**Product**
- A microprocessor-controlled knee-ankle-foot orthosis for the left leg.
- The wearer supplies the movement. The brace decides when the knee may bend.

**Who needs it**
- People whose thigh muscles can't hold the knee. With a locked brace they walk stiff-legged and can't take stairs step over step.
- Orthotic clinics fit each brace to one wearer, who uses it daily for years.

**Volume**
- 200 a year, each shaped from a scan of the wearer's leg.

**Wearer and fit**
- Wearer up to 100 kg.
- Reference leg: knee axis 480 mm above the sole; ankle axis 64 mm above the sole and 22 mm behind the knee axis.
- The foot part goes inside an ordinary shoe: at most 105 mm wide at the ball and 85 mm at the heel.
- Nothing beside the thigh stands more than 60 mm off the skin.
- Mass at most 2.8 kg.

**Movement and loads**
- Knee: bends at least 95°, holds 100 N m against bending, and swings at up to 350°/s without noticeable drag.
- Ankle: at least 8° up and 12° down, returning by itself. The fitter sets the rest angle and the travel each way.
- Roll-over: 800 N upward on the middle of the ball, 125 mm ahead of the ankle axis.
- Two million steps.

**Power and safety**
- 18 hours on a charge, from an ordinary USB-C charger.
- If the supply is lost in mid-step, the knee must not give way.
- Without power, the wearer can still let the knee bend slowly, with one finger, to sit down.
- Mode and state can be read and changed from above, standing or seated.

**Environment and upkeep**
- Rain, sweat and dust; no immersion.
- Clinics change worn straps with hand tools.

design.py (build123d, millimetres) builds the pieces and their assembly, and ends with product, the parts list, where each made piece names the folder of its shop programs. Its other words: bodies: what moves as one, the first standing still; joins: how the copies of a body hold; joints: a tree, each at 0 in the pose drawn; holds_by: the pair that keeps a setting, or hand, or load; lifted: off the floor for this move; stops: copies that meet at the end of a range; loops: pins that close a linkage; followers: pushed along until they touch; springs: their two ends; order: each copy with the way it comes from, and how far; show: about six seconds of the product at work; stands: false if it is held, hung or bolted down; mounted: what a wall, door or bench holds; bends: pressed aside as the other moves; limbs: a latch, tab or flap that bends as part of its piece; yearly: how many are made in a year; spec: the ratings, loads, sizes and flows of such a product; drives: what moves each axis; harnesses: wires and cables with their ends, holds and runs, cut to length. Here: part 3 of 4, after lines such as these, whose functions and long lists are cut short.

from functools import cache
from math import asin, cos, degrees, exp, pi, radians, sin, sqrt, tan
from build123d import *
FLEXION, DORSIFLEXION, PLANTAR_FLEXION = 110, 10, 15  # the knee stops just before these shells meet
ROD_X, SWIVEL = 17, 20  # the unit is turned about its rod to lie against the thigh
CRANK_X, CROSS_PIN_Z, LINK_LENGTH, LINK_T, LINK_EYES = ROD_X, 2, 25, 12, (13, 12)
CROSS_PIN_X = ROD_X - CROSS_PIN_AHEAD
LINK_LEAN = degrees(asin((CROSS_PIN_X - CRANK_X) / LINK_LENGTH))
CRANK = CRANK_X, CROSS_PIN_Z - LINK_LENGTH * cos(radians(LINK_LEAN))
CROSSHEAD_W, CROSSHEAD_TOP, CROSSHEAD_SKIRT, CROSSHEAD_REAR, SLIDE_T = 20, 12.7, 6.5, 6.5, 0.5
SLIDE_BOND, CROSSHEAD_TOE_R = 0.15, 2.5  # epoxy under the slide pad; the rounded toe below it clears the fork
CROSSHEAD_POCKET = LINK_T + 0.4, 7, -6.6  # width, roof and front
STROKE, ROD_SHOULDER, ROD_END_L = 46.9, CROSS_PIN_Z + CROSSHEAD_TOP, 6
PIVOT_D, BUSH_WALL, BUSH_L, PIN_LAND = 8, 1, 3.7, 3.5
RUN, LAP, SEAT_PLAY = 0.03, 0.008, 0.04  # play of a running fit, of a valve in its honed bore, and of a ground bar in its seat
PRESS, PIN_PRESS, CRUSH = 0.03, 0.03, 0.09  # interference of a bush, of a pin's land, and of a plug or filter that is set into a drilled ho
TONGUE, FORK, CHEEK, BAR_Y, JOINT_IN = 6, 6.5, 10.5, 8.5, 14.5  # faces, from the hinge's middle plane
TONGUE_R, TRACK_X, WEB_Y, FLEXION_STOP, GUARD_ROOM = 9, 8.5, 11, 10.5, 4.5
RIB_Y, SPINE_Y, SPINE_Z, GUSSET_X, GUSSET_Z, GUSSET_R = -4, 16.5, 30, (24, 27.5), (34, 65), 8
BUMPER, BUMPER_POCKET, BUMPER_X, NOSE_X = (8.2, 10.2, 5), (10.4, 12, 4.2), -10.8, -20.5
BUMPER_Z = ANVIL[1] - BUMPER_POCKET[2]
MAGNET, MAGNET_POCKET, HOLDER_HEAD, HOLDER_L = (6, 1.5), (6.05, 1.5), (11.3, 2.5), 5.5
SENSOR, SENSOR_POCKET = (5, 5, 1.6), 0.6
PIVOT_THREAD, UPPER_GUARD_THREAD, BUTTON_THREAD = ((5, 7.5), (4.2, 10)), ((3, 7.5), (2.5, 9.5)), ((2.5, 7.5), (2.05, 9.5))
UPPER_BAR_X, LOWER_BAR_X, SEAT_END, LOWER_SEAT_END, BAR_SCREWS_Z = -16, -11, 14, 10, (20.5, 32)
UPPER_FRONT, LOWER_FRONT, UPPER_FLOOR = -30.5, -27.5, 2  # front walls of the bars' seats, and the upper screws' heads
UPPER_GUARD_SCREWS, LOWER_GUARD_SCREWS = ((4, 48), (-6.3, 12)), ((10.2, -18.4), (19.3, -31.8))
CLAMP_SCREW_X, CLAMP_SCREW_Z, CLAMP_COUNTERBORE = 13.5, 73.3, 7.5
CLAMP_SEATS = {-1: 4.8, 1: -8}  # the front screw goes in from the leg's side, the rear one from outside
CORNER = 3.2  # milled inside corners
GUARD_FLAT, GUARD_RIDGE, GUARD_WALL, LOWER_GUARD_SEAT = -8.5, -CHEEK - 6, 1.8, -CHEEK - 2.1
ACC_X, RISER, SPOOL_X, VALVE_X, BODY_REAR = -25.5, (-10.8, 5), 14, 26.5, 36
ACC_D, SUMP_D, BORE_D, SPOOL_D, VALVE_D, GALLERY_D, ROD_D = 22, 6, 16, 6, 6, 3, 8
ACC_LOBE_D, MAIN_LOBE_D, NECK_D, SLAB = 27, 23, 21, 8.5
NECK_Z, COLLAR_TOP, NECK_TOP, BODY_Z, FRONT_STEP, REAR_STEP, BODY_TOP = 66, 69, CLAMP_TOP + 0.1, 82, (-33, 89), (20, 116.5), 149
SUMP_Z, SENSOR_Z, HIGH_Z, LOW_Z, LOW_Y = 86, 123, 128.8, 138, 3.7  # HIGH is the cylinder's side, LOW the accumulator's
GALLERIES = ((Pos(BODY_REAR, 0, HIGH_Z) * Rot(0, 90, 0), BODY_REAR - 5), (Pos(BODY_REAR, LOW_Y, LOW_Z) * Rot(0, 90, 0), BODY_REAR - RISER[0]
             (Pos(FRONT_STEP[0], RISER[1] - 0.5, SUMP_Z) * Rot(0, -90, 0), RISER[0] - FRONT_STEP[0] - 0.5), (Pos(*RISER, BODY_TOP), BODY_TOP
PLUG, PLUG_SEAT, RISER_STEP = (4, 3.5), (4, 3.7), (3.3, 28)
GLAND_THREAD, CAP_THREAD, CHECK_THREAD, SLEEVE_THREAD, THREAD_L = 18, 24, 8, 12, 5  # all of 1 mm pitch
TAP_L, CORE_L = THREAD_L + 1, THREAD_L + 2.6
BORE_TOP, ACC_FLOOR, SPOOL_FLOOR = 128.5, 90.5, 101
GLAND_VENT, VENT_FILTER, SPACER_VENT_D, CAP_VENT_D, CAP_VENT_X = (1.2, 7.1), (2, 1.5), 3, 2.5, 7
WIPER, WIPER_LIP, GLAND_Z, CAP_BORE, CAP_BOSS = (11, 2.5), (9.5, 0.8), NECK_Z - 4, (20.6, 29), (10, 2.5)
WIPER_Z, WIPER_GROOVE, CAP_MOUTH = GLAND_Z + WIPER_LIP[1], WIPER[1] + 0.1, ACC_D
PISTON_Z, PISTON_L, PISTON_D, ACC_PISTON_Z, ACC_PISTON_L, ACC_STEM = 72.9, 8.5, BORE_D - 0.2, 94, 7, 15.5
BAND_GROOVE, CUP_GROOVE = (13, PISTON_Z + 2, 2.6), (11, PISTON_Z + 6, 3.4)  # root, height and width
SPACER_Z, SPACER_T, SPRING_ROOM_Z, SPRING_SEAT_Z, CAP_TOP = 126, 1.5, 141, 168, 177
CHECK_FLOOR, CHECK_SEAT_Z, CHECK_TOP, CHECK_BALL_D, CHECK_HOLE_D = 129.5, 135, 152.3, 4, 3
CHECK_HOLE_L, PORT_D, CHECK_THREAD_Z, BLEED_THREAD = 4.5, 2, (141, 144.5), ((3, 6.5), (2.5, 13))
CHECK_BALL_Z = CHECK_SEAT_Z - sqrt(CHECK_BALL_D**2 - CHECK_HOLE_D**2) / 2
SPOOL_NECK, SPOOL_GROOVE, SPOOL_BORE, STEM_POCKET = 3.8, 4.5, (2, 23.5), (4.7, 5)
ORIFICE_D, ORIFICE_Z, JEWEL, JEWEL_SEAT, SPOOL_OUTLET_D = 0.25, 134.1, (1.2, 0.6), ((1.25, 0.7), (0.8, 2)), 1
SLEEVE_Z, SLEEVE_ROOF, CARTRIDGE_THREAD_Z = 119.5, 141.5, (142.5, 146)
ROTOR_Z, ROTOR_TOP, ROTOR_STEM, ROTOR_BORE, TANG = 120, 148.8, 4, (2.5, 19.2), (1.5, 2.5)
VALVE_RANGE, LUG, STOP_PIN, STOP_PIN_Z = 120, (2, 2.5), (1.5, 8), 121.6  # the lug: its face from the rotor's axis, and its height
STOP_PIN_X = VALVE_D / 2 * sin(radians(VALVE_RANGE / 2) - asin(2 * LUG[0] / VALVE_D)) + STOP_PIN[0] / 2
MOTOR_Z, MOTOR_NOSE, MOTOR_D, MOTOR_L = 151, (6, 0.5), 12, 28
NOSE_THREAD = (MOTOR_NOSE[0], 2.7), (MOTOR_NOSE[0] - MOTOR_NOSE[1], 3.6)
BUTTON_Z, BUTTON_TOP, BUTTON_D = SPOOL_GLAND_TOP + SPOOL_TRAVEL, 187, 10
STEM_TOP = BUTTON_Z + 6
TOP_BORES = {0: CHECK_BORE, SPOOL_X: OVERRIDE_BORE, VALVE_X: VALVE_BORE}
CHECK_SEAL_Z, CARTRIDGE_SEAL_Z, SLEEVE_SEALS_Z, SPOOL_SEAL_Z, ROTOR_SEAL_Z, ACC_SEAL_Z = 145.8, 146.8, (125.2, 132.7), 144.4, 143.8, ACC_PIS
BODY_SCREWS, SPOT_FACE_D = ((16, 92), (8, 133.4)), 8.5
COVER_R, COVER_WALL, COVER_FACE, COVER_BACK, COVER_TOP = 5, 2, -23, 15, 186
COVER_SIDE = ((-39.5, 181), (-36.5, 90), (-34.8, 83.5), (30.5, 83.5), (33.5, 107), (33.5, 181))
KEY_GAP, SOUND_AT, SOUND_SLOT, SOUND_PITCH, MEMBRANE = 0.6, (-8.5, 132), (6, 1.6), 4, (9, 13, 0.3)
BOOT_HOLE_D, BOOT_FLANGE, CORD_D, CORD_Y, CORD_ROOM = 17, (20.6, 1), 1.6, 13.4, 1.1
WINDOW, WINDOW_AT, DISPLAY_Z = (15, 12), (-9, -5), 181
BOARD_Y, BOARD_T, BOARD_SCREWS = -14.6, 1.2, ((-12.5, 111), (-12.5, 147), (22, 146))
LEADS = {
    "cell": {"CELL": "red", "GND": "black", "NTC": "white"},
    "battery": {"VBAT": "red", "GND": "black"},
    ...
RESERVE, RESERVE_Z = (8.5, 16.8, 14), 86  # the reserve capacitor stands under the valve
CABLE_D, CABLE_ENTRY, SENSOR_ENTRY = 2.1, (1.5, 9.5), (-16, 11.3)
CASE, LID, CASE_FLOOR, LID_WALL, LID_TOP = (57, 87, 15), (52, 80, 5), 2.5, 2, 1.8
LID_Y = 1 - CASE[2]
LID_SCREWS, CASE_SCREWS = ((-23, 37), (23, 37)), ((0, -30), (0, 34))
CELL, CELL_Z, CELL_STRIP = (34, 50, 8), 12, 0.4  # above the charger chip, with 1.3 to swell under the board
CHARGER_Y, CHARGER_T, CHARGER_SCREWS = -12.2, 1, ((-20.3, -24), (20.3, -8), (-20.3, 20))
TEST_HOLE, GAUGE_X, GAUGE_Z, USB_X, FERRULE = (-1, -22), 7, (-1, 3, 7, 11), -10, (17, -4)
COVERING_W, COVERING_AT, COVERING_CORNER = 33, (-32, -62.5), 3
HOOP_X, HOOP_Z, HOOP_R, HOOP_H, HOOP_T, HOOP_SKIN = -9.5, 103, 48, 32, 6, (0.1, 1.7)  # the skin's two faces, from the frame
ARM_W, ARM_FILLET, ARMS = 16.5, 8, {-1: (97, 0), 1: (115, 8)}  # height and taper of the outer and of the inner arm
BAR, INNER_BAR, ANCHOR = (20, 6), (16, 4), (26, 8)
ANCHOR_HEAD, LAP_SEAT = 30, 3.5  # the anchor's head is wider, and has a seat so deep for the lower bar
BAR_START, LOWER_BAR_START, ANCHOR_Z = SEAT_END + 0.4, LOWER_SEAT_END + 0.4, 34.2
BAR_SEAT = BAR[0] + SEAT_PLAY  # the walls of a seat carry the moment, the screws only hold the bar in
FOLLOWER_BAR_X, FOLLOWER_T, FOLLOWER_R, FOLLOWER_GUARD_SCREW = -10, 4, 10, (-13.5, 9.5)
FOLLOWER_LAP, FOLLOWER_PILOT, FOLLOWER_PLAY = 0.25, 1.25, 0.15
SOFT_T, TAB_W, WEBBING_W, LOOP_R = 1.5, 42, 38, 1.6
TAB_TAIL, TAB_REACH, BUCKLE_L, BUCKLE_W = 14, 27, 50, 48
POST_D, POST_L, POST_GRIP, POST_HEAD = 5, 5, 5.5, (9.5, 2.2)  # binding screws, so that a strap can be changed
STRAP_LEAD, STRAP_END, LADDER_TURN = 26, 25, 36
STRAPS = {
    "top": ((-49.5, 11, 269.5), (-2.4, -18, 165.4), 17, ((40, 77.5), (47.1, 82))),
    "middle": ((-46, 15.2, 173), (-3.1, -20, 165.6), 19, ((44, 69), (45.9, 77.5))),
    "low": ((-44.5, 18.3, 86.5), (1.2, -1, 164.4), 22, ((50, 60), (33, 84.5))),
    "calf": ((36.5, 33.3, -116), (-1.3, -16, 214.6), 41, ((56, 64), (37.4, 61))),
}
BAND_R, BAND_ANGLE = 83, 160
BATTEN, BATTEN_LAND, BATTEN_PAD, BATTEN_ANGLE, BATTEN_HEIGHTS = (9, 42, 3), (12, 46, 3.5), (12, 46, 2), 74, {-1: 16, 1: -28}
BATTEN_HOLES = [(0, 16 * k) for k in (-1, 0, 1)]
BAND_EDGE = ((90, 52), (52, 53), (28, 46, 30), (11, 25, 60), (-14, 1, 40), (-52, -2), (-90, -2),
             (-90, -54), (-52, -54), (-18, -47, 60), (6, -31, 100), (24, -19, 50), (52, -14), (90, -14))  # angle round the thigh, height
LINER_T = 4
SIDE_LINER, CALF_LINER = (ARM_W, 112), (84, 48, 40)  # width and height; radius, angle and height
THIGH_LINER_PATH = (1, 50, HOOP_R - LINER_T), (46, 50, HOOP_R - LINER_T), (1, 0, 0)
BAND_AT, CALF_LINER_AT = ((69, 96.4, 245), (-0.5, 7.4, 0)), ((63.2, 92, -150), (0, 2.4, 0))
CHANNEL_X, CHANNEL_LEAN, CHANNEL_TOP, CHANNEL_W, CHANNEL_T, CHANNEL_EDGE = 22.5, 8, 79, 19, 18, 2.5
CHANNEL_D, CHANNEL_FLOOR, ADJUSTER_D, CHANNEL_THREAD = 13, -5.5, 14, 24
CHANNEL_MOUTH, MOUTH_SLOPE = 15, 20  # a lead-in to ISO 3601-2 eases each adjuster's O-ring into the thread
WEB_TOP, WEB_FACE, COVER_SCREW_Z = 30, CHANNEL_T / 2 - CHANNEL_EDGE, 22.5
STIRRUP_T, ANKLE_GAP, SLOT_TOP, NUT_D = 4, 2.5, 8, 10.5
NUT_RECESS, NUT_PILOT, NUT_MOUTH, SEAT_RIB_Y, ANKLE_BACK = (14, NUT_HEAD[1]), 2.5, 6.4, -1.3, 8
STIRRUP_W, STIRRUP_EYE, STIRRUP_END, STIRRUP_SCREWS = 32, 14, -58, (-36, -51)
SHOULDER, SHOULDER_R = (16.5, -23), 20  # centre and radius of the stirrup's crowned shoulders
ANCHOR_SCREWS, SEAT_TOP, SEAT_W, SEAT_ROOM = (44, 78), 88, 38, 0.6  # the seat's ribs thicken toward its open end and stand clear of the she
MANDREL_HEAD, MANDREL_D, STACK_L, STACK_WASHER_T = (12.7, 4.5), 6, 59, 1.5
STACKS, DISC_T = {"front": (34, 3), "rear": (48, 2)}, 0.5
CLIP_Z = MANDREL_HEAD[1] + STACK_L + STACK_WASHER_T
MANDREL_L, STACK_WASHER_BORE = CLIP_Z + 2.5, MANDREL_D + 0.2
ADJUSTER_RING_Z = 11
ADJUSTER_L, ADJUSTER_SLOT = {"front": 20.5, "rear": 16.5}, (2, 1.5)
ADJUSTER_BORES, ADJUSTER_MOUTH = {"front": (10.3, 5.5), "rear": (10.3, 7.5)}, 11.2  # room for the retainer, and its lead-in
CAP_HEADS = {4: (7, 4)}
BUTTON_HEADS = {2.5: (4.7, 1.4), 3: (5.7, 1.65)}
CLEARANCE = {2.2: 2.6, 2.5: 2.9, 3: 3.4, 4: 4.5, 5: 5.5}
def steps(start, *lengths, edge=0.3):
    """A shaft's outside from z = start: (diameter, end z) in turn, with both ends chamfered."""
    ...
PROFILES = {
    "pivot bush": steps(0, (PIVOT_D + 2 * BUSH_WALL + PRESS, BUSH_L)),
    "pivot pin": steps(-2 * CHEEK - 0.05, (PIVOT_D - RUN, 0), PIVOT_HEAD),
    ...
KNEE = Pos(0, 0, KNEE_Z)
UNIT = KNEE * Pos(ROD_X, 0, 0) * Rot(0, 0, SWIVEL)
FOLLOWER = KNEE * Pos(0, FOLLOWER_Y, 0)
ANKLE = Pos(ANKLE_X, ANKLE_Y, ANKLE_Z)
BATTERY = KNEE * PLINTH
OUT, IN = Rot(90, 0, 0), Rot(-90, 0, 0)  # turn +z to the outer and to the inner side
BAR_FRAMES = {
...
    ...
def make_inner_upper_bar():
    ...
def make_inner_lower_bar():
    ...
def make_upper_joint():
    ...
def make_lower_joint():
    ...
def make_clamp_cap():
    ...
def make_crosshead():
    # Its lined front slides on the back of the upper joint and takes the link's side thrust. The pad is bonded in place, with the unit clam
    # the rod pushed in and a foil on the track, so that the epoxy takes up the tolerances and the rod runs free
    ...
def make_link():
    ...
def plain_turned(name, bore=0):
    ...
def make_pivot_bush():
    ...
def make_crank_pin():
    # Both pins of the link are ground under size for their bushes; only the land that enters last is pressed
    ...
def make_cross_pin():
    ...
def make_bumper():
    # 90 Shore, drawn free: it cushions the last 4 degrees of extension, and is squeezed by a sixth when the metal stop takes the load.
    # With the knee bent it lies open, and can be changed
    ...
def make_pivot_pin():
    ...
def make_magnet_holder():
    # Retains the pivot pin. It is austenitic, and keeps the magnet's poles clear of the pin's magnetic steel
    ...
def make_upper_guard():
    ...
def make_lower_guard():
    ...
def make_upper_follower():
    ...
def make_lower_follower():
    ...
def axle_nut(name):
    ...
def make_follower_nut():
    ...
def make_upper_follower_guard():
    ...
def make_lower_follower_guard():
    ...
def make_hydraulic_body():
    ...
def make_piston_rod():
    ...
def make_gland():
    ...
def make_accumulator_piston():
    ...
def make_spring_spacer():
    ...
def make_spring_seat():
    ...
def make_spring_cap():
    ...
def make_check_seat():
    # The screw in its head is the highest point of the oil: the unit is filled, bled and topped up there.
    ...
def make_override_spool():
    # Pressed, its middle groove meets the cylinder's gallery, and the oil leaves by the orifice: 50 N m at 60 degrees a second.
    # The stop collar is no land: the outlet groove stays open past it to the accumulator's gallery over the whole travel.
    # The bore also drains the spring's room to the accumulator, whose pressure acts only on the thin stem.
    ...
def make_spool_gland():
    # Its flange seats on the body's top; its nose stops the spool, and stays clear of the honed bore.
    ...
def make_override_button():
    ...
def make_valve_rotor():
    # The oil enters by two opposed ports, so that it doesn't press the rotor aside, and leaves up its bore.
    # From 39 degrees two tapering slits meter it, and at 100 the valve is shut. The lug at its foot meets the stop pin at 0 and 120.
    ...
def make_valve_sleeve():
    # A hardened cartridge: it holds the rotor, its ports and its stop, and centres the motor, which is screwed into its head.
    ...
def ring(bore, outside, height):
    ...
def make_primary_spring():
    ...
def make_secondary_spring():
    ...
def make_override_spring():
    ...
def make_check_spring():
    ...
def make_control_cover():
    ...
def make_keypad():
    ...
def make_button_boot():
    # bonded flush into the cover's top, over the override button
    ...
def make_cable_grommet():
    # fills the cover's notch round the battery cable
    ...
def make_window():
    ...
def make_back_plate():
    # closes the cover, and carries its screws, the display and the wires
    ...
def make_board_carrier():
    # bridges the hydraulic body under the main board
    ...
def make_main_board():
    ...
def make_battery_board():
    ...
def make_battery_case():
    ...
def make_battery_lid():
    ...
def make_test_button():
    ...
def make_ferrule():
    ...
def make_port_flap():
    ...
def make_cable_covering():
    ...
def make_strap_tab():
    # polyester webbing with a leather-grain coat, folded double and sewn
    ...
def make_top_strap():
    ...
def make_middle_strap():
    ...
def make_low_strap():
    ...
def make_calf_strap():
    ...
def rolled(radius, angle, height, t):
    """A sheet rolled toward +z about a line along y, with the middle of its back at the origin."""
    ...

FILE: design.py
def band_edge():
    return outline(*[(BAND_R * sin(radians(angle)), *rest) for angle, *rest in BAND_EDGE])


def make_rear_band():
    with BuildPart() as band:
        rolled(BAND_R, BAND_ANGLE, 140, SOFT_T)
        upward(band_edge(), -1, BAND_R, KEEP)
        for head in band_screws():
            upward(discs(CLEARANCE[3]), -10, 0, CUT, BAND.inverse() * head)
    return band.part


def make_band_batten():
    with BuildPart() as batten:
        upward(centred(*BATTEN[:2], 3), 0, BATTEN[2])
        upward(discs(3, *BATTEN_HOLES), 0, BATTEN[2], CUT)
    return batten.part


def flat_pad(width, height, t):
    with BuildPart() as pad:
        upward(centred(width, height, 4), 0, t)
    return pad.part


def make_batten_pad():
    return flat_pad(*BATTEN_PAD)


def make_side_liner():
    return flat_pad(*SIDE_LINER, LINER_T)


def make_thigh_liner():
    with BuildPart() as pad:
        across(strip(THIGH_LINER_PATH, LINER_T), -HOOP_H / 2, HOOP_H / 2)
    return pad.part


def make_calf_liner():
    with BuildPart() as pad:
        rolled(*CALF_LINER, LINER_T)
    return pad.part


# ================================================================ ankle
def make_ankle_body():
    w, t, e = CHANNEL_W / 2, CHANNEL_T / 2, CHANNEL_EDGE
    heel = channel_point(1, w, -14)
    with BuildPart() as body:
        across(symmetric((*heel, 8), (*channel_point(1, w, CHANNEL_TOP), 1), (*channel_point(1, -w, CHANNEL_TOP), 1),
                         (between_channels(WEB_TOP), WEB_TOP, CORNER)), -t, t)
        middle = symmetric((between_channels(-30), -30), (between_channels(50), 50))
        across(middle, -t, -WEB_FACE, CUT)
        across(middle, -ANKLE_GAP, t, CUT)
        across(patch(-50, 50, -30, SLOT_TOP), -ANKLE_GAP, ANKLE_GAP, CUT)
        for side in (-1, 1):
            for u, v in ((1, 1), (1, -1), (-1, 1), (-1, -1)):
                upward(outline((u * w, v * t), (u * (w - e), v * t), (u * w, v * (t - e))), -20, CHANNEL_TOP + 1, CUT, channel(side))
            drilled(channel(side) * Pos(0, 0, CHANNEL_TOP), (ADJUSTER_D, CHANNEL_THREAD), (CHANNEL_D, CHANNEL_TOP - CHANNEL_FLOOR), point=118)
            lead_in(channel(side) * Pos(0, 0, CHANNEL_TOP), CHANNEL_MOUTH, 2 * MOUTH_SLOPE)
        across(discs(NUT_D), -ANKLE_GAP - NUT_PILOT, 0, CUT)
        for z in (0, COVER_SCREW_Z):
            countersunk(Pos(0, -WEB_FACE, z) * OUT, 4, 5)
    return body.part


def make_ankle_upper():
    # lies between the channels on the leg's side, and ends in the long seat of the anchor
    edge = lambda z, radius: (between_channels(z) - SEAT_PLAY / 2, z, radius)
    seat = (ANCHOR[0] + SEAT_PLAY) / 2
    with BuildPart() as upper:
        across(symmetric(edge(-14, 6), edge(WEB_TOP, 20), (SEAT_W / 2, SEAT_TOP - 20, 20), (SEAT_W / 2, SEAT_TOP, 2)), -ANKLE_GAP, ANKLE_BACK)
        across(patch(-30, 30, -20, 16.5), -ANKLE_GAP, ANKLE_GAP, CUT)
        across(patch(-30, 30, WEB_TOP - 0.5, 100), -ANKLE_GAP, SEAT_RIB_Y, CUT)
        across(patch(-seat, seat, ANCHOR_Z - 0.4, 100, CORNER), -ANKLE_GAP, ANCHOR[1] / 2, CUT)
        drilled(Pos(0, ANKLE_BACK, 0) * IN, NUT_RECESS, (NUT_D, ANKLE_BACK), point=180)
        across(discs(4, (0, COVER_SCREW_Z)), -ANKLE_GAP, ANKLE_BACK, CUT)
        for z in ANCHOR_SCREWS:
            countersunk(Pos(0, ANKLE_BACK, z) * IN, 5, 5)
    return upper.part


def lap_seat():
    """The lower bar's seat, in the anchor's own frame."""
    end = (BAR_FRAMES["anchor"].inverse() * BAR_FRAMES["lower"] * bar_end("lower")).position
    return Pos(end.X, end.Y) * patch(-0.4, 70, -BAR_SEAT / 2, BAR_SEAT / 2, CORNER)


def make_ankle_anchor():
    face = bar_end("anchor").position.Z
    with BuildPart() as anchor:
        add(side_bar("anchor"))
        upward(lap_seat(), face - 1, face + LAP_SEAT, CUT)
        for head in lap_screws():
            countersunk(BAR_FRAMES["anchor"].inverse() * head, 5, 5)
    return anchor.part


def stirrup_outline():
    half = STIRRUP_W / 2
    with BuildSketch() as sketch:
        add(discs(2 * SHOULDER_R, SHOULDER, (-SHOULDER[0], SHOULDER[1])))
        add(symmetric((half, -30), (half, -21, 8), (29, -14, 3), (29, 0)), mode=KEEP)
        add(symmetric((half, STIRRUP_END, 3.5), (half, -26), (10, -5)))
        Circle(STIRRUP_EYE)
        for side in (-1, 1):
            fillet(sketch.vertices().sort_by_distance((side * STIRRUP_EYE, SHOULDER[1] + SHOULDER_R, 0))[0], 1.6)
    return sketch.sketch


def make_stirrup():
    # Hardened through, since the sole's load also bends it sideways. Its crowned shoulders lift the spring units' heads along a line
    with BuildPart() as stirrup:
        upward(stirrup_outline(), 0, STIRRUP_T)
        upward(discs(NUT_D), 0, STIRRUP_T, CUT)
        for z in STIRRUP_SCREWS:
            countersunk(Pos(0, z, STIRRUP_T), 4, 5)
    return stirrup.part


def make_bearing_nut():
    with BuildPart() as nut:
        axle_nut("bearing nut")
        lead_in(Pos(0, 0, PROFILES["bearing nut"][0][1]) * Rot(180, 0, 0), NUT_MOUTH)  # clears the axle screw's head
    return nut.part


def make_mandrel():
    return plain_turned("mandrel")


def make_stack_washer():
    return plain_turned("stack washer", STACK_WASHER_BORE)


def adjuster(name):
    """Sets the ankle's neutral angle; the M8 screw inside it limits the travel."""
    with BuildPart() as screw:
        turned(PROFILES[f"{name} adjuster"], 8)
        drilled(Rot(180, 0, 0), ADJUSTER_BORES[name], point=180)
        lead_in(Rot(180, 0, 0), ADJUSTER_MOUTH)
        upward(centred(20, ADJUSTER_SLOT[0]), ADJUSTER_L[name] - ADJUSTER_SLOT[1], 30, CUT)
    return screw.part


def make_front_adjuster():
    return adjuster("front")


def make_rear_adjuster():
    return adjuster("rear")


# ================================================================ bought parts
def shank(d, length):
    return (0, -length), (0.78 * d, -length), (d, 0.11 * d - length)


@cache
def countersunk_screw(d, length):
    with BuildPart() as screw:
        spun(*shank(d, length), (d, -0.62 * d), (2.24 * d, 0), (0, 0))
        upward(hexagon(0.62 * d), -0.44 * d, 0, CUT)
    return screw.part


@cache
def button_screw(d, length):
    head, height = BUTTON_HEADS[d]
    with BuildPart() as screw:
        spun(*shank(d, length), (d, 0), (head, 0), (head, 0.15 * height), (0.9 * head, 0.4 * height), (0.45 * head, height), (0, height))
        upward(hexagon(0.6 * d), 0.3 * height, height, CUT)
    return screw.part


@cache
def cap_screw(d, length):
    head, height = CAP_HEADS[d]
    with BuildPart() as screw:
        spun(*shank(d, length), (d, 0), (head, 0), (head, 0.9 * height), (0.9 * head, height), (0, height))
        upward(hexagon(0.75 * d), 0.45 * height, height, CUT)
    return screw.part


@cache
def set_screw(d, length):
    with BuildPart() as screw:
        spun(*shank(d, length), (d, 0), (0, 0))
        upward(hexagon(d / 2), -0.39 * d, 0, CUT)
    return screw.part


@cache
def tapping_screw(length):
    with BuildPart() as screw:
        spun((0, -length), (0.4, -length), (2.2, 1.8 - length), (2.2, 0), (4.2, 0), (4.2, 1.1), (2.8, 1.8), (0, 1.8))
        for size in ((2.2, 0.6), (0.6, 2.2)):
            upward(centred(*size), 0.9, 2, CUT)
    return screw.part


@cache
def dowel(d, length):
    with BuildPart() as pin:
        turned(steps(0, (d, length), edge=d / 10))
    return pin.part


@cache
def strap_post():
    head, height = POST_HEAD
    radius = (head**2 / 4 + height**2) / (2 * height)
    with BuildPart() as post:
        with Locations((0, 0, height - radius)):
            Sphere(radius)
        split(bisect_by=Plane.XY)
        upward(discs(POST_D), -POST_L, 0)
        upward(discs(4), -POST_L, 0.7, CUT)
    return post.part


@cache
def strap_screw():
    with BuildPart() as screw:
        spun(*shank(4, POST_L), (4, 0), (POST_HEAD[0], 0), (POST_HEAD[0], 0.5), (6, 1.2), (0, 1.2))
        upward(centred(12, 1), 0.5, 2, CUT)
    return screw.part


@cache
def o_ring(bore, cord):
    with BuildPart() as seal:
        Torus((bore + cord) / 2, cord / 2)
    return seal.part


def lined_bush(d, length):
    """A wrapped bush to ISO 3547, as pressed in."""
    return ring(d + RUN, d + 2 * BUSH_WALL + PRESS, length)


def slide_pad():
    with BuildPart() as pad:
        lengthwise(patch(RIB_Y, -RIB_Y, CROSSHEAD_TOE_R - CROSSHEAD_SKIRT, CROSSHEAD_TOP), 0, SLIDE_T)
    return pad.part


def ball(d):
    with BuildPart() as solid:
        Sphere(d / 2)
    return solid.part


def block(width, depth, height):
    with BuildPart() as solid:
        upward(centred(width, depth, 0.5), 0, height)
    return solid.part


def disc_stack(sets, nested):
    """DIN 2093 discs, 12.5 x 6.2, in nested sets that lie face to face."""
    pitch, t = STACK_L / sets, DISC_T * nested
    outer, inner = [], []
    for pair in range(sets // 2):
        z = 2 * pitch * pair
        outer += [(6.8, z), (12.5, z + pitch - t), (12.5, z + pitch + t)]
        inner += [(6.2, z + t), (11.9, z + pitch), (6.2, z + 2 * pitch - t)]
    with BuildPart() as stack:
        spun((6.2, 0), *outer, (6.8, STACK_L), (6.2, STACK_L), *reversed(inner))
    return stack.part


def valve_motor():
    with BuildPart() as motor:
        spun((3.06, -1.8), (6, -1.8), (6, 0), (MOTOR_D, 0), (MOTOR_D, 12), (11.4, 12), (11.4, 13), (MOTOR_D, 13), (MOTOR_D, MOTOR_L),
             (0, MOTOR_L), (0, 5), (3.06, 5))
    return motor.part


def motor_shaft():
    shoulder = ROTOR_TOP - MOTOR_Z + 0.1
    with BuildPart() as shaft:
        upward(discs(3), shoulder + 0.2 - TANG[1], 4.95)
        for side in (-1, 1):
            upward(patch(-2, 2, side * (TANG[0] - RUN) / 2, side * 2), -10, shoulder, CUT)
    return shaft.part


def pressure_sensor():
    with BuildPart() as sensor:
        upward(discs(5), -5.5, 0)
        upward(hexagon(9), 0, 4.5)
    return sensor.part


@cache
def expander_plug():
    with BuildPart() as plug:
        turned(steps(-PLUG[1], (PLUG[0] + CRUSH, 0), edge=0.2))
        spun((0, 0), (3, 0), (3, -1), (1.6, -0.4), (0, -0.2), mode=CUT)
    return plug.part


def cup_seal():
    """A U-cup with its lips up, as moulded: 0.3 over its groove and its bore."""
    root, middle = CUP_GROOVE[0], (CUP_GROOVE[0] + BORE_D) / 2
    with BuildPart() as seal:
        spun((root, 0), (BORE_D - 0.1, 0), (BORE_D + 0.6, 2.6), (BORE_D - 1.2, 3), (middle, 1.6), (root + 1.2, 3), (root - 0.6, 2.6))
    return seal.part


def sealing_cord():
    """Sponge cord in the back plate's groove, with the bottom left open."""
    with BuildPart() as cord:
        for grow, mode in ((CORD_D, Mode.ADD), (0, CUT)):
            across(outline(*COVER_SIDE, grow=COVER_R - COVER_WALL - CORD_ROOM + grow), CORD_Y - 0.7, CORD_Y + 0.7, mode)
        across(patch(-50, 50, 70, 90.5), 0, 20, CUT)
    return cord.part


def buckle_frame_half(x0, x1, bar_x):
    """Two side rails and the round bar that a strap goes round."""
    for side in (-1, 1):
        across(patch(x0, x1, -2.5, 3, 2), side * (TAB_W / 2 + 0.3), side * BUCKLE_W / 2)
    across(discs(2 * LOOP_R - 0.1, (bar_x, 0)), -TAB_W / 2 - 1, TAB_W / 2 + 1)


@cache
def buckle_socket():
    with BuildPart() as socket:
        buckle_frame_half(-3.5, 12, 0)
        upward(patch(7, 33, -BUCKLE_W / 2, BUCKLE_W / 2, 1), -2.5, 1)
        across(outline((17, 1), (15.5, 3.5), (27.5, 3.5), (26, 1)), -18, 18)
    return socket.part


@cache
def buckle_slider():
    with BuildPart() as slider:
        across(outline((12.2, 1), (12.2, 3.2), (9, 3.2), (10, 6, 1), (29, 6, 4), (36, 3), (36, -2.5), (33.2, -2.5), (33.2, 1)), -BUCKLE_W / 2, BUCKLE_W / 2)
        across(outline((16.9, 1), (15.3, 3.6), (27.7, 3.6), (26.1, 1)), -18.1, 18.1, CUT)
        buckle_frame_half(33.2, BUCKLE_L + 3.5, BUCKLE_L)
        across(patch(40, 43.5, -1, 3, 1), -TAB_W / 2 - 1, TAB_W / 2 + 1)
        ladder = Pos(BUCKLE_L, 0, 0) * Rot(0, LADDER_TURN, 0)  # its last bar pinches the tail on the taut webbing
        for side in (-1, 1):
            across(patch(-1, 11, -2.2, 2.7, 2), side * (TAB_W / 2 + 0.3), side * BUCKLE_W / 2, frame=ladder)
        across(patch(7, 10.3, -0.05, 2.4, 0.6), -TAB_W / 2 - 1, TAB_W / 2 + 1, frame=ladder)
        upward(patch(13, 26, -20, 12, 2), 5.6, 7, CUT)
        for y in (15, 17, 19):
            upward(patch(16, 23, y, y + 0.9), 5.4, 7, CUT)
    return slider.part


# ================================================================ assembly
TIP = mandrel_tip()
TRAVEL = {-1: mandrel_tip(DORSIFLEXION) - TIP, 1: mandrel_tip(PLANTAR_FLEXION) - TIP}
SPRING_UNITS = {side: ANKLE * channel(side) * Pos(0, 0, TIP) for side in (-1, 1)}
POSTS = [KNEE * seat(name) * Pos(0, 0, 2 * SOFT_T) for seat in (tab_seat, strap_seat) for name in STRAPS]
LINK = KNEE * Pos(CRANK[0], LINK_T / 2, CRANK[1]) * Rot(0, LINK_LEAN, 0) * OUT
ACCUMULATOR, OVERRIDE, VALVE = (UNIT * Pos(x, 0, 0) for x in (ACC_X, SPOOL_X, VALVE_X))
RESERVE_AT = UNIT * Pos(REAR_STEP[0] + RESERVE[0] / 2, 0, RESERVE_Z)

if __name__ == "__main__":
    tab, side_liner, batten, batten_pad = make_strap_tab(), make_side_liner(), make_band_batten(), make_batten_pad()
    mandrel, stack_washer = make_mandrel(), make_stack_washer()
    thrust_washer, sliding_washer, clip, insert = ring(8.2, 16, 0.45), ring(10.6, 21, 0.45), ring(4, 9, 0.7), ring(3, 4, -4)
    assembly = Compound(children=[
        KNEE * make_thigh_shell(),  # Thigh shell-1
        KNEE * make_thigh_frame(),  # Thigh frame-1
        KNEE * make_calf_shell(),  # Calf shell-1
        ANKLE * make_foot_shell(),  # Foot shell-1
        ANKLE * make_foot_frame(),  # Foot frame-1
        KNEE * BAR_FRAMES["upper"] * make_upper_bar(),  # Upper bar-1
        KNEE * BAR_FRAMES["lower"] * make_lower_bar(),  # Lower bar-1
        KNEE * BAR_FRAMES["inner upper"] * make_inner_upper_bar(),  # Inner upper bar-1
        KNEE * BAR_FRAMES["inner lower"] * make_inner_lower_bar(),  # Inner lower bar-1
        *[KNEE * head * countersunk_screw(5, 10) for head in shell_screws("upper")],  # Bar screw
        *[KNEE * head * countersunk_screw(5, 10) for head in lap_screws()],  # Bar screw
        *[ANKLE * Pos(0, ANKLE_BACK, z) * IN * countersunk_screw(5, 12) for z in ANCHOR_SCREWS],  # Anchor screw
        *[KNEE * Pos(UPPER_BAR_X, UPPER_FLOOR, z) * OUT * countersunk_screw(5, 12) for z in BAR_SCREWS_Z],  # Upper joint screw
        *[KNEE * Pos(LOWER_BAR_X, -CHEEK, -z) * OUT * countersunk_screw(5, 25) for z in BAR_SCREWS_Z],  # Lower joint screw
        *[KNEE * head * countersunk_screw(4, 10) for head in shell_screws("inner upper")],  # Frame screw
        *[KNEE * head * countersunk_screw(4, 8) for head in shell_screws("inner lower")],  # Seat screw
        *[FOLLOWER * Pos(FOLLOWER_BAR_X, FOLLOWER_T, way * z) * IN * countersunk_screw(4, 8) for way in (1, -1) for z in BAR_SCREWS_Z],  # Seat screw
        *[ANKLE * Pos(0, -STIRRUP_T / 2, z) * OUT * countersunk_screw(4, 8) for z in STIRRUP_SCREWS],  # Stirrup screw

        KNEE * make_upper_joint(),  # Upper joint-1
        KNEE * make_lower_joint(),  # Lower joint-1
        KNEE * Pos(0, TONGUE, 0) * OUT * lined_bush(PIVOT_D, 2 * TONGUE),  # Knee bush-1
        *[KNEE * way * Pos(0, 0, TONGUE) * thrust_washer for way in (OUT, IN)],  # Thrust washer
        KNEE * Pos(0, CHEEK, 0) * IN * make_pivot_pin(),  # Pivot pin-1
        KNEE * Pos(0, -CHEEK - 0.05, 0) * OUT * make_magnet_holder(),  # Magnet holder-1
        KNEE * Pos(0, -CHEEK - 0.05 - HOLDER_HEAD[1], 0) * IN * ring(0, *MAGNET),  # Magnet-1
        KNEE * Pos(BUMPER_X, 0, BUMPER_Z) * make_bumper(),  # Bumper-1
        KNEE * Pos(CRANK[0], -CHEEK, CRANK[1]) * IN * make_crank_pin(),  # Crank pin-1
        KNEE * Pos(CROSS_PIN_X, -CROSSHEAD_W / 2, CROSS_PIN_Z) * IN * make_cross_pin(),  # Cross pin-1
        LINK * make_link(),  # Link-1
        *[LINK * Pos(0, y, 0) * lined_bush(PIVOT_D, LINK_T) for y in (0, LINK_LENGTH)],  # Knee bush
        KNEE * Pos(ROD_X, 0, CROSS_PIN_Z) * make_crosshead(),  # Crosshead-1
        KNEE * Pos(TRACK_X + RUN, 0, CROSS_PIN_Z) * slide_pad(),  # Slide pad-1
        KNEE * Pos(ROD_X, 0, 0) * make_clamp_cap(),  # Clamp cap-1
        *[KNEE * Pos(ROD_X + side * CLAMP_SCREW_X, y, CLAMP_SCREW_Z) * Rot(90 * side, 0, 0) * cap_screw(4, 16) for side, y in CLAMP_SEATS.items()],  # Clamp screw
        KNEE * make_upper_guard(),  # Upper guard-1
        KNEE * make_lower_guard(),  # Lower guard-1

        *[KNEE * Pos(x, GUARD_FLAT, z) * OUT * button_screw(3, 10) for x, z in UPPER_GUARD_SCREWS],  # Upper guard screw
        *[KNEE * Pos(x, LOWER_GUARD_SEAT, z) * OUT * button_screw(2.5, 6) for x, z in LOWER_GUARD_SCREWS],  # Lower guard screw
        KNEE * Pos(0, GUARD_RIDGE + GUARD_WALL - SENSOR_POCKET, 0) * IN * block(*SENSOR),  # Angle sensor-1

        FOLLOWER * make_upper_follower(),  # Upper follower-1
        FOLLOWER * make_lower_follower(),  # Lower follower-1
        FOLLOWER * Pos(0, -FOLLOWER_T, 0) * IN * make_pivot_bush(),  # Pivot bush-1
        FOLLOWER * Pos(0, FOLLOWER_LAP, 0) * OUT * thrust_washer,  # Thrust washer-3
        FOLLOWER * Pos(0, -FOLLOWER_T - FOLLOWER_PLAY, 0) * OUT * make_follower_nut(),  # Follower nut-1
        FOLLOWER * Pos(0, FOLLOWER_T, 0) * IN * countersunk_screw(4, 8),  # Follower screw-1
        FOLLOWER * make_upper_follower_guard(),  # Upper follower guard-1
        FOLLOWER * make_lower_follower_guard(),  # Lower follower guard-1
        *[FOLLOWER * Pos(FOLLOWER_GUARD_SCREW[0], FOLLOWER_T + GUARD_WALL, way * FOLLOWER_GUARD_SCREW[1]) * IN * button_screw(3, 8) for way in (1, -1)],  # Small screw

        UNIT * make_hydraulic_body(),  # Hydraulic body-1
        UNIT * make_piston_rod(),  # Piston rod-1
        UNIT * Pos(0, 0, CUP_GROOVE[1] - CUP_GROOVE[2] / 2) * cup_seal(),  # Piston seal-1
        UNIT * Pos(0, 0, BAND_GROOVE[1] - 1.25) * ring(BAND_GROOVE[0], BORE_D - RUN, 2.5),  # Guide band-1
        UNIT * make_gland(),  # Gland-1
        UNIT * Pos(0, 0, WIPER_Z) * ring(ROD_D - RUN, *WIPER),  # Wiper-1
        UNIT * Pos(GLAND_VENT[1], 0, GLAND_Z) * ring(0, VENT_FILTER[0] + CRUSH, VENT_FILTER[1]),  # Vent filter-1
        ACCUMULATOR * make_accumulator_piston(),  # Accumulator piston-1
        ACCUMULATOR * Pos(0, 0, ACC_SEAL_Z) * o_ring(18.5, 2),  # Accumulator seal-1
        ACCUMULATOR * Pos(0, 0, ACC_PISTON_Z + ACC_PISTON_L) * make_primary_spring(),  # Primary spring-1
        ACCUMULATOR * make_spring_spacer(),  # Spring spacer-1
        ACCUMULATOR * Pos(0, 0, SPACER_Z + SPACER_T) * make_secondary_spring(),  # Secondary spring-1
        ACCUMULATOR * make_spring_seat(),  # Spring seat-1
        ACCUMULATOR * make_spring_cap(),  # Spring cap-1
        ACCUMULATOR * Pos(0, 0, SPRING_SEAT_Z + 12) * set_screw(6, 10),  # Preload screw-1
        UNIT * Pos(0, 0, CHECK_FLOOR) * make_check_spring(),  # Check spring-1
        UNIT * Pos(0, 0, CHECK_BALL_Z) * ball(CHECK_BALL_D),  # Check ball-1
        UNIT * make_check_seat(),  # Check seat-1
        UNIT * Pos(0, 0, CHECK_SEAL_Z) * o_ring(6.5, 1.5),  # Check seal-1
        UNIT * Pos(0, 0, CHECK_TOP) * ring(3.05, 6.35, 1.2),  # Bleed seal-1
        UNIT * Pos(0, 0, CHECK_TOP + 1.2) * button_screw(3, 6),  # Bleed screw-1
        OVERRIDE * Pos(0, 0, SPOOL_FLOOR) * make_override_spring(),  # Override spring-1
        OVERRIDE * make_override_spool(),  # Override spool-1
        OVERRIDE * Pos(JEWEL_SEAT[0][1] - SPOOL_GROOVE / 2, 0, ORIFICE_Z) * Rot(0, -90, 0) * ring(ORIFICE_D, *JEWEL),  # Orifice-1
        OVERRIDE * Pos(0, 0, SPOOL_SEAL_Z) * o_ring(2.9, 1),  # Spool seal-1
        OVERRIDE * make_spool_gland(),  # Spool gland-1
        OVERRIDE * Pos(0, 0, CARTRIDGE_SEAL_Z) * o_ring(6.5, 1),  # Spool gland seal-1
        OVERRIDE * make_override_button(),  # Override button-1
        VALVE * make_valve_rotor(),  # Valve rotor-1
        VALVE * Pos(0, 0, ROTOR_SEAL_Z) * o_ring(2.2, 1),  # Valve seal-1
        VALVE * make_valve_sleeve(),  # Valve sleeve-1
        VALVE * Pos(STOP_PIN_X, -STOP_PIN[1] / 2, STOP_PIN_Z) * IN * dowel(*STOP_PIN),  # Stop pin-1
        VALVE * Pos(0, 0, SLEEVE_SEALS_Z[0]) * o_ring(7.8, 1),  # Lower sleeve seal-1
        VALVE * Pos(0, 0, SLEEVE_SEALS_Z[1]) * o_ring(8.3, 1),  # Middle sleeve seal-1
        VALVE * Pos(0, 0, CARTRIDGE_SEAL_Z) * o_ring(10.5, 1),  # Upper sleeve seal-1
        *[UNIT * mouth * Pos(0, 0, PLUG[1] - PLUG_SEAT[1]) * expander_plug() for mouth, _ in GALLERIES],  # Gallery plug
        VALVE * Pos(0, 0, MOTOR_Z) * valve_motor(),  # Valve motor-1
        VALVE * Pos(0, 0, MOTOR_Z) * motor_shaft(),  # Motor shaft-1
        OVERRIDE * Pos(0, -SLAB, SENSOR_Z) * OUT * ring(5.7, 9, 1),  # Sensor seal-1
        OVERRIDE * Pos(0, -SLAB - 1, SENSOR_Z) * OUT * pressure_sensor(),  # Pressure sensor-1

        UNIT * make_back_plate(),  # Back plate-1
        UNIT * make_board_carrier(),  # Board carrier-1
        *[UNIT * Pos(x, 0, z) * way * Pos(0, 0, SLAB + 3) * button_screw(3, 8) for way in (IN, OUT) for x, z in BODY_SCREWS],  # Small screw
        UNIT * Pos(0, BOARD_Y, 0) * OUT * make_main_board(),  # Main board-1
        RESERVE_AT * block(*RESERVE),  # Reserve capacitor-1
        *[UNIT * Pos(x, BOARD_Y - BOARD_T, z) * OUT * tapping_screw(6.5) for x, z in BOARD_SCREWS],  # Board screw
        UNIT * Pos(*WINDOW_AT, DISPLAY_Z) * block(15, 12, 2.2),  # Display-1
        UNIT * make_control_cover(),  # Control cover-1
        UNIT * make_keypad(),  # Keypad-1
        OVERRIDE * make_button_boot(),  # Button boot-1
        UNIT * Pos(COVER_SIDE[-1][0] + COVER_R - COVER_WALL - MEMBRANE[2], *SOUND_AT) * Plane.YZ.location * block(*MEMBRANE),  # Sound membrane-1
        UNIT * sealing_cord(),  # Sealing cord-1
        UNIT * Pos(*CABLE_ENTRY, COVER_TOP - COVER_WALL) * make_cable_grommet(),  # Cable grommet-1
        UNIT * Pos(*WINDOW_AT, COVER_TOP - 1) * make_window(),  # Window-1
        *[UNIT * seat * tapping_screw(6.5) for seat in cover_screws()],  # Cover screw

        BATTERY * make_battery_case(),  # Battery case-1
        BATTERY * make_battery_lid(),  # Battery lid-1
        BATTERY * Pos(TEST_HOLE[0], 0, TEST_HOLE[1]) * OUT * make_test_button(),  # Test button-1
        *[BATTERY * Pos(GAUGE_X, LID_Y - LID[2], z) * IN * dowel(2, 4) for z in GAUGE_Z],  # Light pipe
        *[BATTERY * Pos(x, 0, z) * OUT * insert for x, z in CASE_SCREWS],  # Insert
        *[BATTERY * Pos(x, -CASE_FLOOR, z) * OUT * countersunk_screw(3, 6) for x, z in CASE_SCREWS],  # Case screw
        BATTERY * Pos(0, -CASE_FLOOR, CELL_Z) * OUT * block(*CELL[:2], CELL_STRIP),  # Cell strip-1
        BATTERY * Pos(0, -CASE_FLOOR - CELL_STRIP, CELL_Z) * OUT * block(*CELL),  # Cell-1
        BATTERY * Pos(0, CHARGER_Y, 0) * OUT * make_battery_board(),  # Battery board-1
        *[BATTERY * Pos(x, CHARGER_Y - CHARGER_T, z) * OUT * tapping_screw(6.5) for x, z in CHARGER_SCREWS],  # Board screw
        *[BATTERY * Pos(x, LID_Y - LID[2] + 2.2, z) * OUT * tapping_screw(9.5) for x, z in LID_SCREWS],  # Lid screw
        BATTERY * Pos(*FERRULE, -CASE[1] / 2) * make_ferrule(),  # Ferrule-1
        BATTERY * make_port_flap(),  # Port flap-1
        BATTERY * Pos(COVERING_AT[0], 0, COVERING_AT[1]) * OUT * make_cable_covering(),  # Cable covering-1

        *[KNEE * tab_seat(name) * Pos(-TAB_TAIL, 0, 0) * tab for name in STRAPS],  # Strap tab
        *[KNEE * buckle_frame(name) * buckle_socket() for name in STRAPS],  # Buckle socket
        *[KNEE * buckle_frame(name) * buckle_slider() for name in STRAPS],  # Buckle slider
        KNEE * strap_frame("top") * make_top_strap(),  # Top strap-1
        KNEE * strap_frame("middle") * make_middle_strap(),  # Middle strap-1
        KNEE * strap_frame("low") * make_low_strap(),  # Low strap-1
        KNEE * strap_frame("calf") * make_calf_strap(),  # Calf strap-1
        *[post * strap_post() for post in POSTS],  # Strap post
        *[post * Pos(0, 0, -POST_GRIP) * Rot(180, 0, 0) * strap_screw() for post in POSTS],  # Strap screw
        KNEE * BAND * make_rear_band(),  # Rear band-1
        *[KNEE * batten_seat(side) * Pos(0, 0, SOFT_T) * batten for side in (-1, 1)],  # Band batten
        *[KNEE * head * countersunk_screw(3, 8) for head in band_screws()],  # Band screw
        *[KNEE * batten_seat(side) * Pos(0, 0, SOFT_T + BATTEN[2]) * batten_pad for side in (-1, 1)],  # Batten pad
        *[KNEE * hoop_axis(side) * Pos(-ARM_W / 2, side * HOOP_R, top - SIDE_LINER[1] / 2) * Rot(90 * side, 0, 0) * side_liner for side, (top, _) in ARMS.items()],  # Side liner
        KNEE * hoop_axis(-1) * Pos(HOOP_R, 0, 0) * LINING * stations(THIGH_LINER_PATH, LINER_T)[4].inverse() * make_thigh_liner(),  # Thigh liner-1
        KNEE * Location(*CALF_LINER_AT) * LINING * make_calf_liner(),  # Calf liner-1

        ANKLE * make_ankle_body(),  # Ankle body-1
        ANKLE * make_ankle_upper(),  # Ankle upper-1
        KNEE * BAR_FRAMES["anchor"] * make_ankle_anchor(),  # Ankle anchor-1
        ANKLE * Pos(0, STIRRUP_T / 2, 0) * OUT * make_stirrup(),  # Stirrup-1
        *[ANKLE * way * Pos(0, 0, ANKLE_GAP - 0.45) * sliding_washer for way in (OUT, IN)],  # Sliding washer
        ANKLE * Pos(0, ANKLE_BACK - NUT_RECESS[1], 0) * IN * make_bearing_nut(),  # Bearing nut-1
        *[ANKLE * Pos(0, -WEB_FACE, z) * OUT * countersunk_screw(4, 12) for z in (0, COVER_SCREW_Z)],  # Ankle screw
        *[unit * mandrel for unit in SPRING_UNITS.values()],  # Mandrel
        SPRING_UNITS[-1] * Pos(0, 0, MANDREL_HEAD[1]) * disc_stack(*STACKS["front"]),  # Front disc spring stack-1
        SPRING_UNITS[1] * Pos(0, 0, MANDREL_HEAD[1]) * disc_stack(*STACKS["rear"]),  # Rear disc spring stack-1
        *[unit * Pos(0, 0, CLIP_Z - STACK_WASHER_T) * stack_washer for unit in SPRING_UNITS.values()],  # Stack washer
        *[unit * Pos(0, 0, CLIP_Z) * clip for unit in SPRING_UNITS.values()],  # Retainer
        SPRING_UNITS[-1] * Pos(0, 0, CLIP_Z) * make_front_adjuster(),  # Front adjuster-1
        SPRING_UNITS[1] * Pos(0, 0, CLIP_Z) * make_rear_adjuster(),  # Rear adjuster-1
        *[unit * Pos(0, 0, CLIP_Z + ADJUSTER_RING_Z) * o_ring(11, 1.5) for unit in SPRING_UNITS.values()],  # Adjuster ring
        *[unit * Pos(0, 0, MANDREL_L + TRAVEL[side] + 8) * set_screw(8, 8) for side, unit in SPRING_UNITS.items()],  # Travel screw
    ])


# ================================================================ product
def at(frame, x=0, y=0, z=0):
    return [round(v, 3) for v in (frame * Pos(x, y, z)).position]


def way(frame, x=0, y=0, z=0):
    return [round(v, 5) for v in (frame * Pos(x, y, z)).position - frame.position]


def copies(name, *numbers):
    return [f"{name}-{n}" for n in numbers]


def made(material, finish, *names, **more):
    return {name: {"folder": name.lower().replace(" ", "_"), "material": material, "finish": finish, **more} for name in names}


def thread(male, d, pitch, z0, z1, frame=Location()):
    return {"male": male, "d": d, "pitch": pitch, "from": at(frame, z=z0), "to": at(frame, z=z1)}


def put(names, source=None, travel=30, **more):
    return {"put": [names] if isinstance(names, str) else names, **({"from": source, "travel": travel} if source else {}), **more}


def sealed(core, rings, source):
    """O-rings are stretched into their grooves before the piece goes into its bore."""
    group = core[:-2].lower()
    return {"group": group, "steps": [put(core), put(rings, in_place="opened")]}, put(f"@{group}", source, 60)


def bound(n):
    return put(f"Strap post-{n}", way(POSTS[n - 1], z=1)), put(f"Strap screw-{n}", way(POSTS[n - 1], z=-1))


def lead(name, unit, frame, root, out, board, ref, via, after, holds=None, size="AWG32", amps=0.02, plug=None):
    """The wires that a unit comes with, from their root to a socket or the solder pads of a board."""
    return {"name": f"{name.capitalize()} lead", "after": after, "holds": holds or {}, "runs": [["unit", *via, "plug"]],
            "ends": {"unit": {"on": unit, "by": "lead", "at": at(frame, *root), "out": way(frame, *out), "row": way(frame, x=-1), "pitch": 0.9},
                     "plug": {"board": board, "ref": ref, **(plug or {})}},
            "wires": wires(name, size, amps)}


def wires(name, size, amps):
    return [[net, f"unit.{pin}", f"plug.{pin}", f"{size} PTFE {colour}", amps] for pin, (net, colour) in enumerate(LEADS[name].items(), 1)]


def stuck(by, copy, frame, *place):
    return {"by": by, "on": copy, "at": at(frame, *place), "along": way(frame, z=1)}


def spring(copy, frame, low, z, length, high):
    return {"copy": copy, "from": [low, at(frame, z=z)], "to": [high, at(frame, z=z + length)]}


UP, DOWN, OUTSIDE, INSIDE, AHEAD = [0, 0, 1], [0, 0, -1], [0, -1, 0], [0, 1, 0], [-1, 0, 0]
UNIT_FACE, UNIT_BACK, UNIT_FRONT, UNIT_REAR = way(UNIT, y=-1), way(UNIT, y=1), way(UNIT, x=-1), way(UNIT, x=1)
BATTERY_FACE = way(BATTERY, y=-1)
STRAP_COPIES = {n: f"{name.capitalize()} strap-1" for n, name in enumerate(STRAPS, 1)}
CHANNELS = {1: -1, 2: 1}

pieces = {
    **made("PA12", "#3c3e40 plastic", "Thigh shell", "Calf shell", "Foot shell"),
    **made("PA12", "#3d3e3c plastic", "Control cover", "Back plate", "Board carrier"),
    **made("PA12", "#2c2c2c plastic", "Battery case", "Battery lid"),
    **made("PA12", "#26292d plastic", "Upper guard", "Lower guard", "Upper follower guard", "Lower follower guard"),
    **made("titanium grade 2", "titanium", "Inner upper bar", "Inner lower bar"),
    **made("alloy steel 42CrMo4", "nickel", "Link", "Crosshead"),
    **made("aluminium 7075-T6", "aluminium", "Upper joint", "Lower joint", "Clamp cap", "Hydraulic body", "Upper follower", "Lower follower",
           "Ankle body", "Ankle upper", "Foot frame", "Accumulator piston", "Spring spacer", "Spring seat", "Spring cap"),
    **made("aluminium 7075-T6", "black anodised aluminium", "Thigh frame", "Band batten", "Ankle anchor"),
    **made("stainless steel 420", "stainless steel", "Piston rod", "Pivot pin", "Valve rotor", "Valve sleeve", "Stirrup", "Mandrel", "Stack washer",
           "Crank pin", "Cross pin", "Upper bar", "Lower bar"),
    **made("stainless steel 303", "stainless steel", "Check seat", "Override spool", "Spool gland", "Magnet holder", "Follower nut",
           "Front adjuster", "Rear adjuster", "Ferrule"),
    **made("phosphor bronze", "bronze", "Pivot bush", "Bearing nut"),
    **made("phosphor bronze", "nickel", "Gland"),
    **made("spring steel", "steel", "Primary spring", "Secondary spring", "Override spring", "Check spring"),
    **made("acetal (POM)", "black plastic", "Override button", "Test button"),
    **made("silicone", "#b9c4d2 plastic", "Keypad"),
    **made("acrylic", "clear", "Window"),
    **made("FR4", "green plastic", "Main board", "Battery board"),
    **made("rubber NBR", "black rubber", "Port flap", "Bumper", "Button boot", "Cable grommet"),
    **made("leather", "#23272b leather", "Cable covering"),
    **made("fabric", "#23272b leather", "Strap tab"),
    **made("fabric", "#1b1b1c fabric", "Top strap", "Middle strap", "Low strap", "Calf strap"),
    **made("fabric", "#c8923a fabric", "Rear band"),
    **made("foam", "#2a2a2a foam", "Side liner", "Thigh liner", "Calf liner", "Batten pad"),
    **{name: {"bought": size, "finish": "stainless steel"} for name, size in {
        "Bar screw": "ISO10642 M5x10", "Upper joint screw": "ISO10642 M5x12", "Lower joint screw": "ISO10642 M5x25",
        "Anchor screw": "ISO10642 M5x12", "Frame screw": "ISO10642 M4x10", "Band screw": "ISO10642 M3x8",
        "Ankle screw": "ISO10642 M4x12", "Stirrup screw": "ISO10642 M4x8", "Seat screw": "ISO10642 M4x8", "Follower screw": "ISO10642 M4x8",
        "Case screw": "ISO10642 M3x6", "Upper guard screw": "ISO7380 M3x10", "Small screw": "ISO7380 M3x8", "Bleed screw": "ISO7380 M3x6",
        "Lower guard screw": "ISO7380 M2.5x6", "Clamp screw": "ISO4762 M4x16",
        "Preload screw": "ISO4026 M6x10", "Travel screw": "ISO4026 M8x8", "Cover screw": "TAPPING 2.2x6.5",
        "Board screw": "TAPPING 2.2x6.5", "Lid screw": "TAPPING 2.2x9.5", "Check ball": "BALL 4"}.items()},
    **{name: {"bought": size} for name, size in {
        "Insert": "INSERT M3x4", "Retainer": "DIN6799 4", "Magnet": "MAGNET 6x1.5",  # magnetised across
        "Accumulator seal": "ORING 18.5x2", "Check seal": "ORING 6.5x1.5", "Spool seal": "ORING 2.9x1", "Spool gland seal": "ORING 6.5x1",
        "Valve seal": "ORING 2.2x1", "Lower sleeve seal": "ORING 7.8x1", "Middle sleeve seal": "ORING 8.3x1", "Upper sleeve seal": "ORING 10.5x1",
        "Adjuster ring": "ORING 11x1.5"}.items()},
    "Knee bush": {"bought": "PTFE-lined steel bush ISO 3547 8 x 10 x 12, 140 MPa moving", "material": "steel", "finish": "steel", "grams": 2.5},
    **{name: {"bought": f"bonded sealing washer {size}, with a nitrile lip", "material": "stainless steel", "finish": "stainless steel", "grams": grams}
       for name, size, grams in (("Sensor seal", "5.7 x 9 x 1", 0.25), ("Bleed seal", "3.05 x 6.35 x 1.2", 0.2))},
    "Slide pad": {"bought": "PTFE-lined steel bearing strip 8 x 16.7 x 0.5", "material": "steel", "finish": "steel", "grams": 0.4},
    "Stop pin": {"bought": "coiled pin ISO 8750 1.5 x 8", "material": "stainless steel", "finish": "stainless steel", "grams": 0.08},
    "Gallery plug": {"bought": "ball expander plug 4 x 3.5, 450 bar", "material": "stainless steel", "finish": "stainless steel", "grams": 0.3},
    "Orifice": {"bought": "sapphire orifice jewel 1.2 x 0.6, bore 0.25", "material": "sapphire", "finish": "clear", "grams": 0.003},
    "Vent filter": {"bought": "porous bronze breather disc 2 x 1.5", "material": "sintered bronze", "finish": "bronze", "grams": 0.03},
    "Piston seal": {"bought": "polyurethane U-cup piston seal 11 x 16 x 3, 400 bar", "material": "TPU", "finish": "blue plastic", "grams": 0.35},
    "Guide band": {"bought": "split PTFE-bronze guide band 13 x 16 x 2.5", "material": "PTFE", "finish": "brown plastic", "grams": 0.5, "flexible": True},
    "Sealing cord": {"bought": "EPDM sponge cord 1.6 x 1.4, 260 long", "material": "foam", "finish": "black foam", "grams": 0.3},
    "Sound membrane": {"bought": "self-adhesive acoustic vent mesh 9 x 13, waterproof", "material": "fabric", "finish": "black fabric", "grams": 0.02},
    "Strap post": {"bought": "binding post 5 x 5, domed, M4", "material": "stainless steel", "finish": "stainless steel", "grams": 0.9},
    "Strap screw": {"bought": "binding screw M4 x 5, low head", "material": "stainless steel", "finish": "stainless steel", "grams": 1},
    "Light pipe": {"bought": "light pipe 2 x 4", "material": "PC", "finish": "clear", "grams": 0.015},
    "Thrust washer": {"bought": "PTFE thrust washer 8.2 x 16 x 0.45", "material": "PTFE", "finish": "white plastic", "grams": 0.15},
    "Sliding washer": {"bought": "acetal sliding washer 10.6 x 21 x 0.45", "material": "acetal (POM)", "finish": "white plastic", "grams": 0.16},
    "Wiper": {"bought": "polyurethane rod wiper 8 x 11 x 2.5", "material": "TPU", "finish": "blue plastic", "grams": 0.12},
    **{f"{name} disc spring stack": {"bought": f"disc springs DIN 2093 B 12.5 x 6.2 x {DISC_T}, {stack}", "material": "spring steel",
                                     "finish": "blackened steel", "grams": grams}
       for name, stack, grams in (("Front", "34 nested threes in series, free length 62.9, 88 N/mm", 37),
                                  ("Rear", "48 nested pairs in series, free length 64.8, 40 N/mm", 35))},
    **{name: {"bought": "DC gear motor 12 mm, 3 V 0.3 A, 150:1, 100 rpm, with Hall encoder and leads", "material": "steel", "finish": "steel", "grams": grams}
       for name, grams in (("Valve motor", 13), ("Motor shaft", 0.5))},
    "Pressure sensor": {"bought": "pressure sensor M5, 600 bar, 3.3 V, I2C, with leads", "material": "stainless steel",
                        "finish": "stainless steel", "grams": 2},
    "Angle sensor": {"bought": "potted Hall angle sensor 5 x 5, 3.3 V, with leads", "material": "plastic", "finish": "black plastic", "grams": 0.3},
    "Display": {"bought": "OLED display module 0.49 inch, 3.3 V, I2C, with leads", "material": "plastic", "finish": "black plastic", "grams": 1},
    "Cell": {"bought": "lithium-ion pouch cell 803450, 3.7 V 1500 mAh, with protection circuit and thermistor", "material": "aluminium",
             "finish": "aluminium", "grams": 28},
    "Reserve capacitor": {"bought": "supercapacitor 0.47 F 5.5 V, 0.4 ohm, 8.5 x 16.8 x 14, sleeved, with leads", "material": "plastic",
                          "finish": "blue plastic", "grams": 2.4},
    "Cell strip": {"bought": "insulating PET sheet 34 x 50 x 0.4, adhesive on both sides", "material": "PET", "finish": "black plastic", "grams": 0.9},
    **{name: {"bought": "magnetic slide buckle with ladder lock, for 40 mm webbing", "material": "PA6-GF30", "finish": "#303133 plastic", "grams": grams}
       for name, grams in (("Buckle socket", 11), ("Buckle slider", 10))},
}

for name, threads in {
    "Valve motor": [thread(True, *MOTOR_NOSE, 0, -1.8)],
    "Strap post": [thread(False, 4, 0.7, -POST_L, 0.7)],
    "Strap screw": [thread(True, 4, 0.7, 0, -POST_L)],
    "Pressure sensor": [thread(True, 5, 0.8, 0, -3.5)],
    "Piston rod": [thread(True, 5, 0.8, ROD_SHOULDER - 1.5, ROD_SHOULDER - ROD_END_L)],
    "Crosshead": [thread(False, 5, 0.8, CROSSHEAD_TOP, CROSSHEAD_POCKET[1])],
    "Gland": [thread(True, GLAND_THREAD, 1, NECK_Z + 1.5, NECK_Z + THREAD_L)],
    "Spring cap": [thread(True, CAP_THREAD, 1, BODY_TOP - 1.5, BODY_TOP - THREAD_L)],
    "Check seat": [thread(True, CHECK_THREAD, 1, *CHECK_THREAD_Z)],
    "Spool gland": [thread(True, CHECK_THREAD, 1, *CARTRIDGE_THREAD_Z)],
    "Valve sleeve": [thread(True, SLEEVE_THREAD, 1, *CARTRIDGE_THREAD_Z), thread(False, *MOTOR_NOSE, MOTOR_Z, MOTOR_Z - NOSE_THREAD[0][1])],
    "Hydraulic body": [thread(False, GLAND_THREAD, 1, NECK_Z, NECK_Z + TAP_L), thread(False, CAP_THREAD, 1, BODY_TOP, BODY_TOP - TAP_L, Pos(ACC_X, 0)),
                       *[thread(False, bore[1][0], 1, BODY_TOP - bore[0][1], BODY_TOP - bore[1][1], Pos(x, 0)) for x, bore in TOP_BORES.items()]],
    "Override spool": [thread(True, 2.5, 0.45, BUTTON_Z + 1.2, STEM_TOP)],
    "Override button": [thread(False, 2.5, 0.45, BUTTON_Z, BUTTON_Z + BUTTON_THREAD[0][1])],
    "Magnet holder": [thread(True, 5, 0.8, -1.3, -HOLDER_L)],
    "Pivot pin": [thread(False, 5, 0.8, 0, PIVOT_THREAD[0][1], Pos(0, 0, PROFILES["pivot pin"][0][1]))],
    "Front adjuster": [thread(True, ADJUSTER_D, 1, 0, ADJUSTER_L["front"])],
    "Rear adjuster": [thread(True, ADJUSTER_D, 1, 0, ADJUSTER_L["rear"])],
    "Ankle body": [thread(False, ADJUSTER_D, 1, CHANNEL_TOP, CHANNEL_TOP - CHANNEL_THREAD, channel(side)) for side in (-1, 1)],
}.items():
    pieces[name]["threads"] = threads
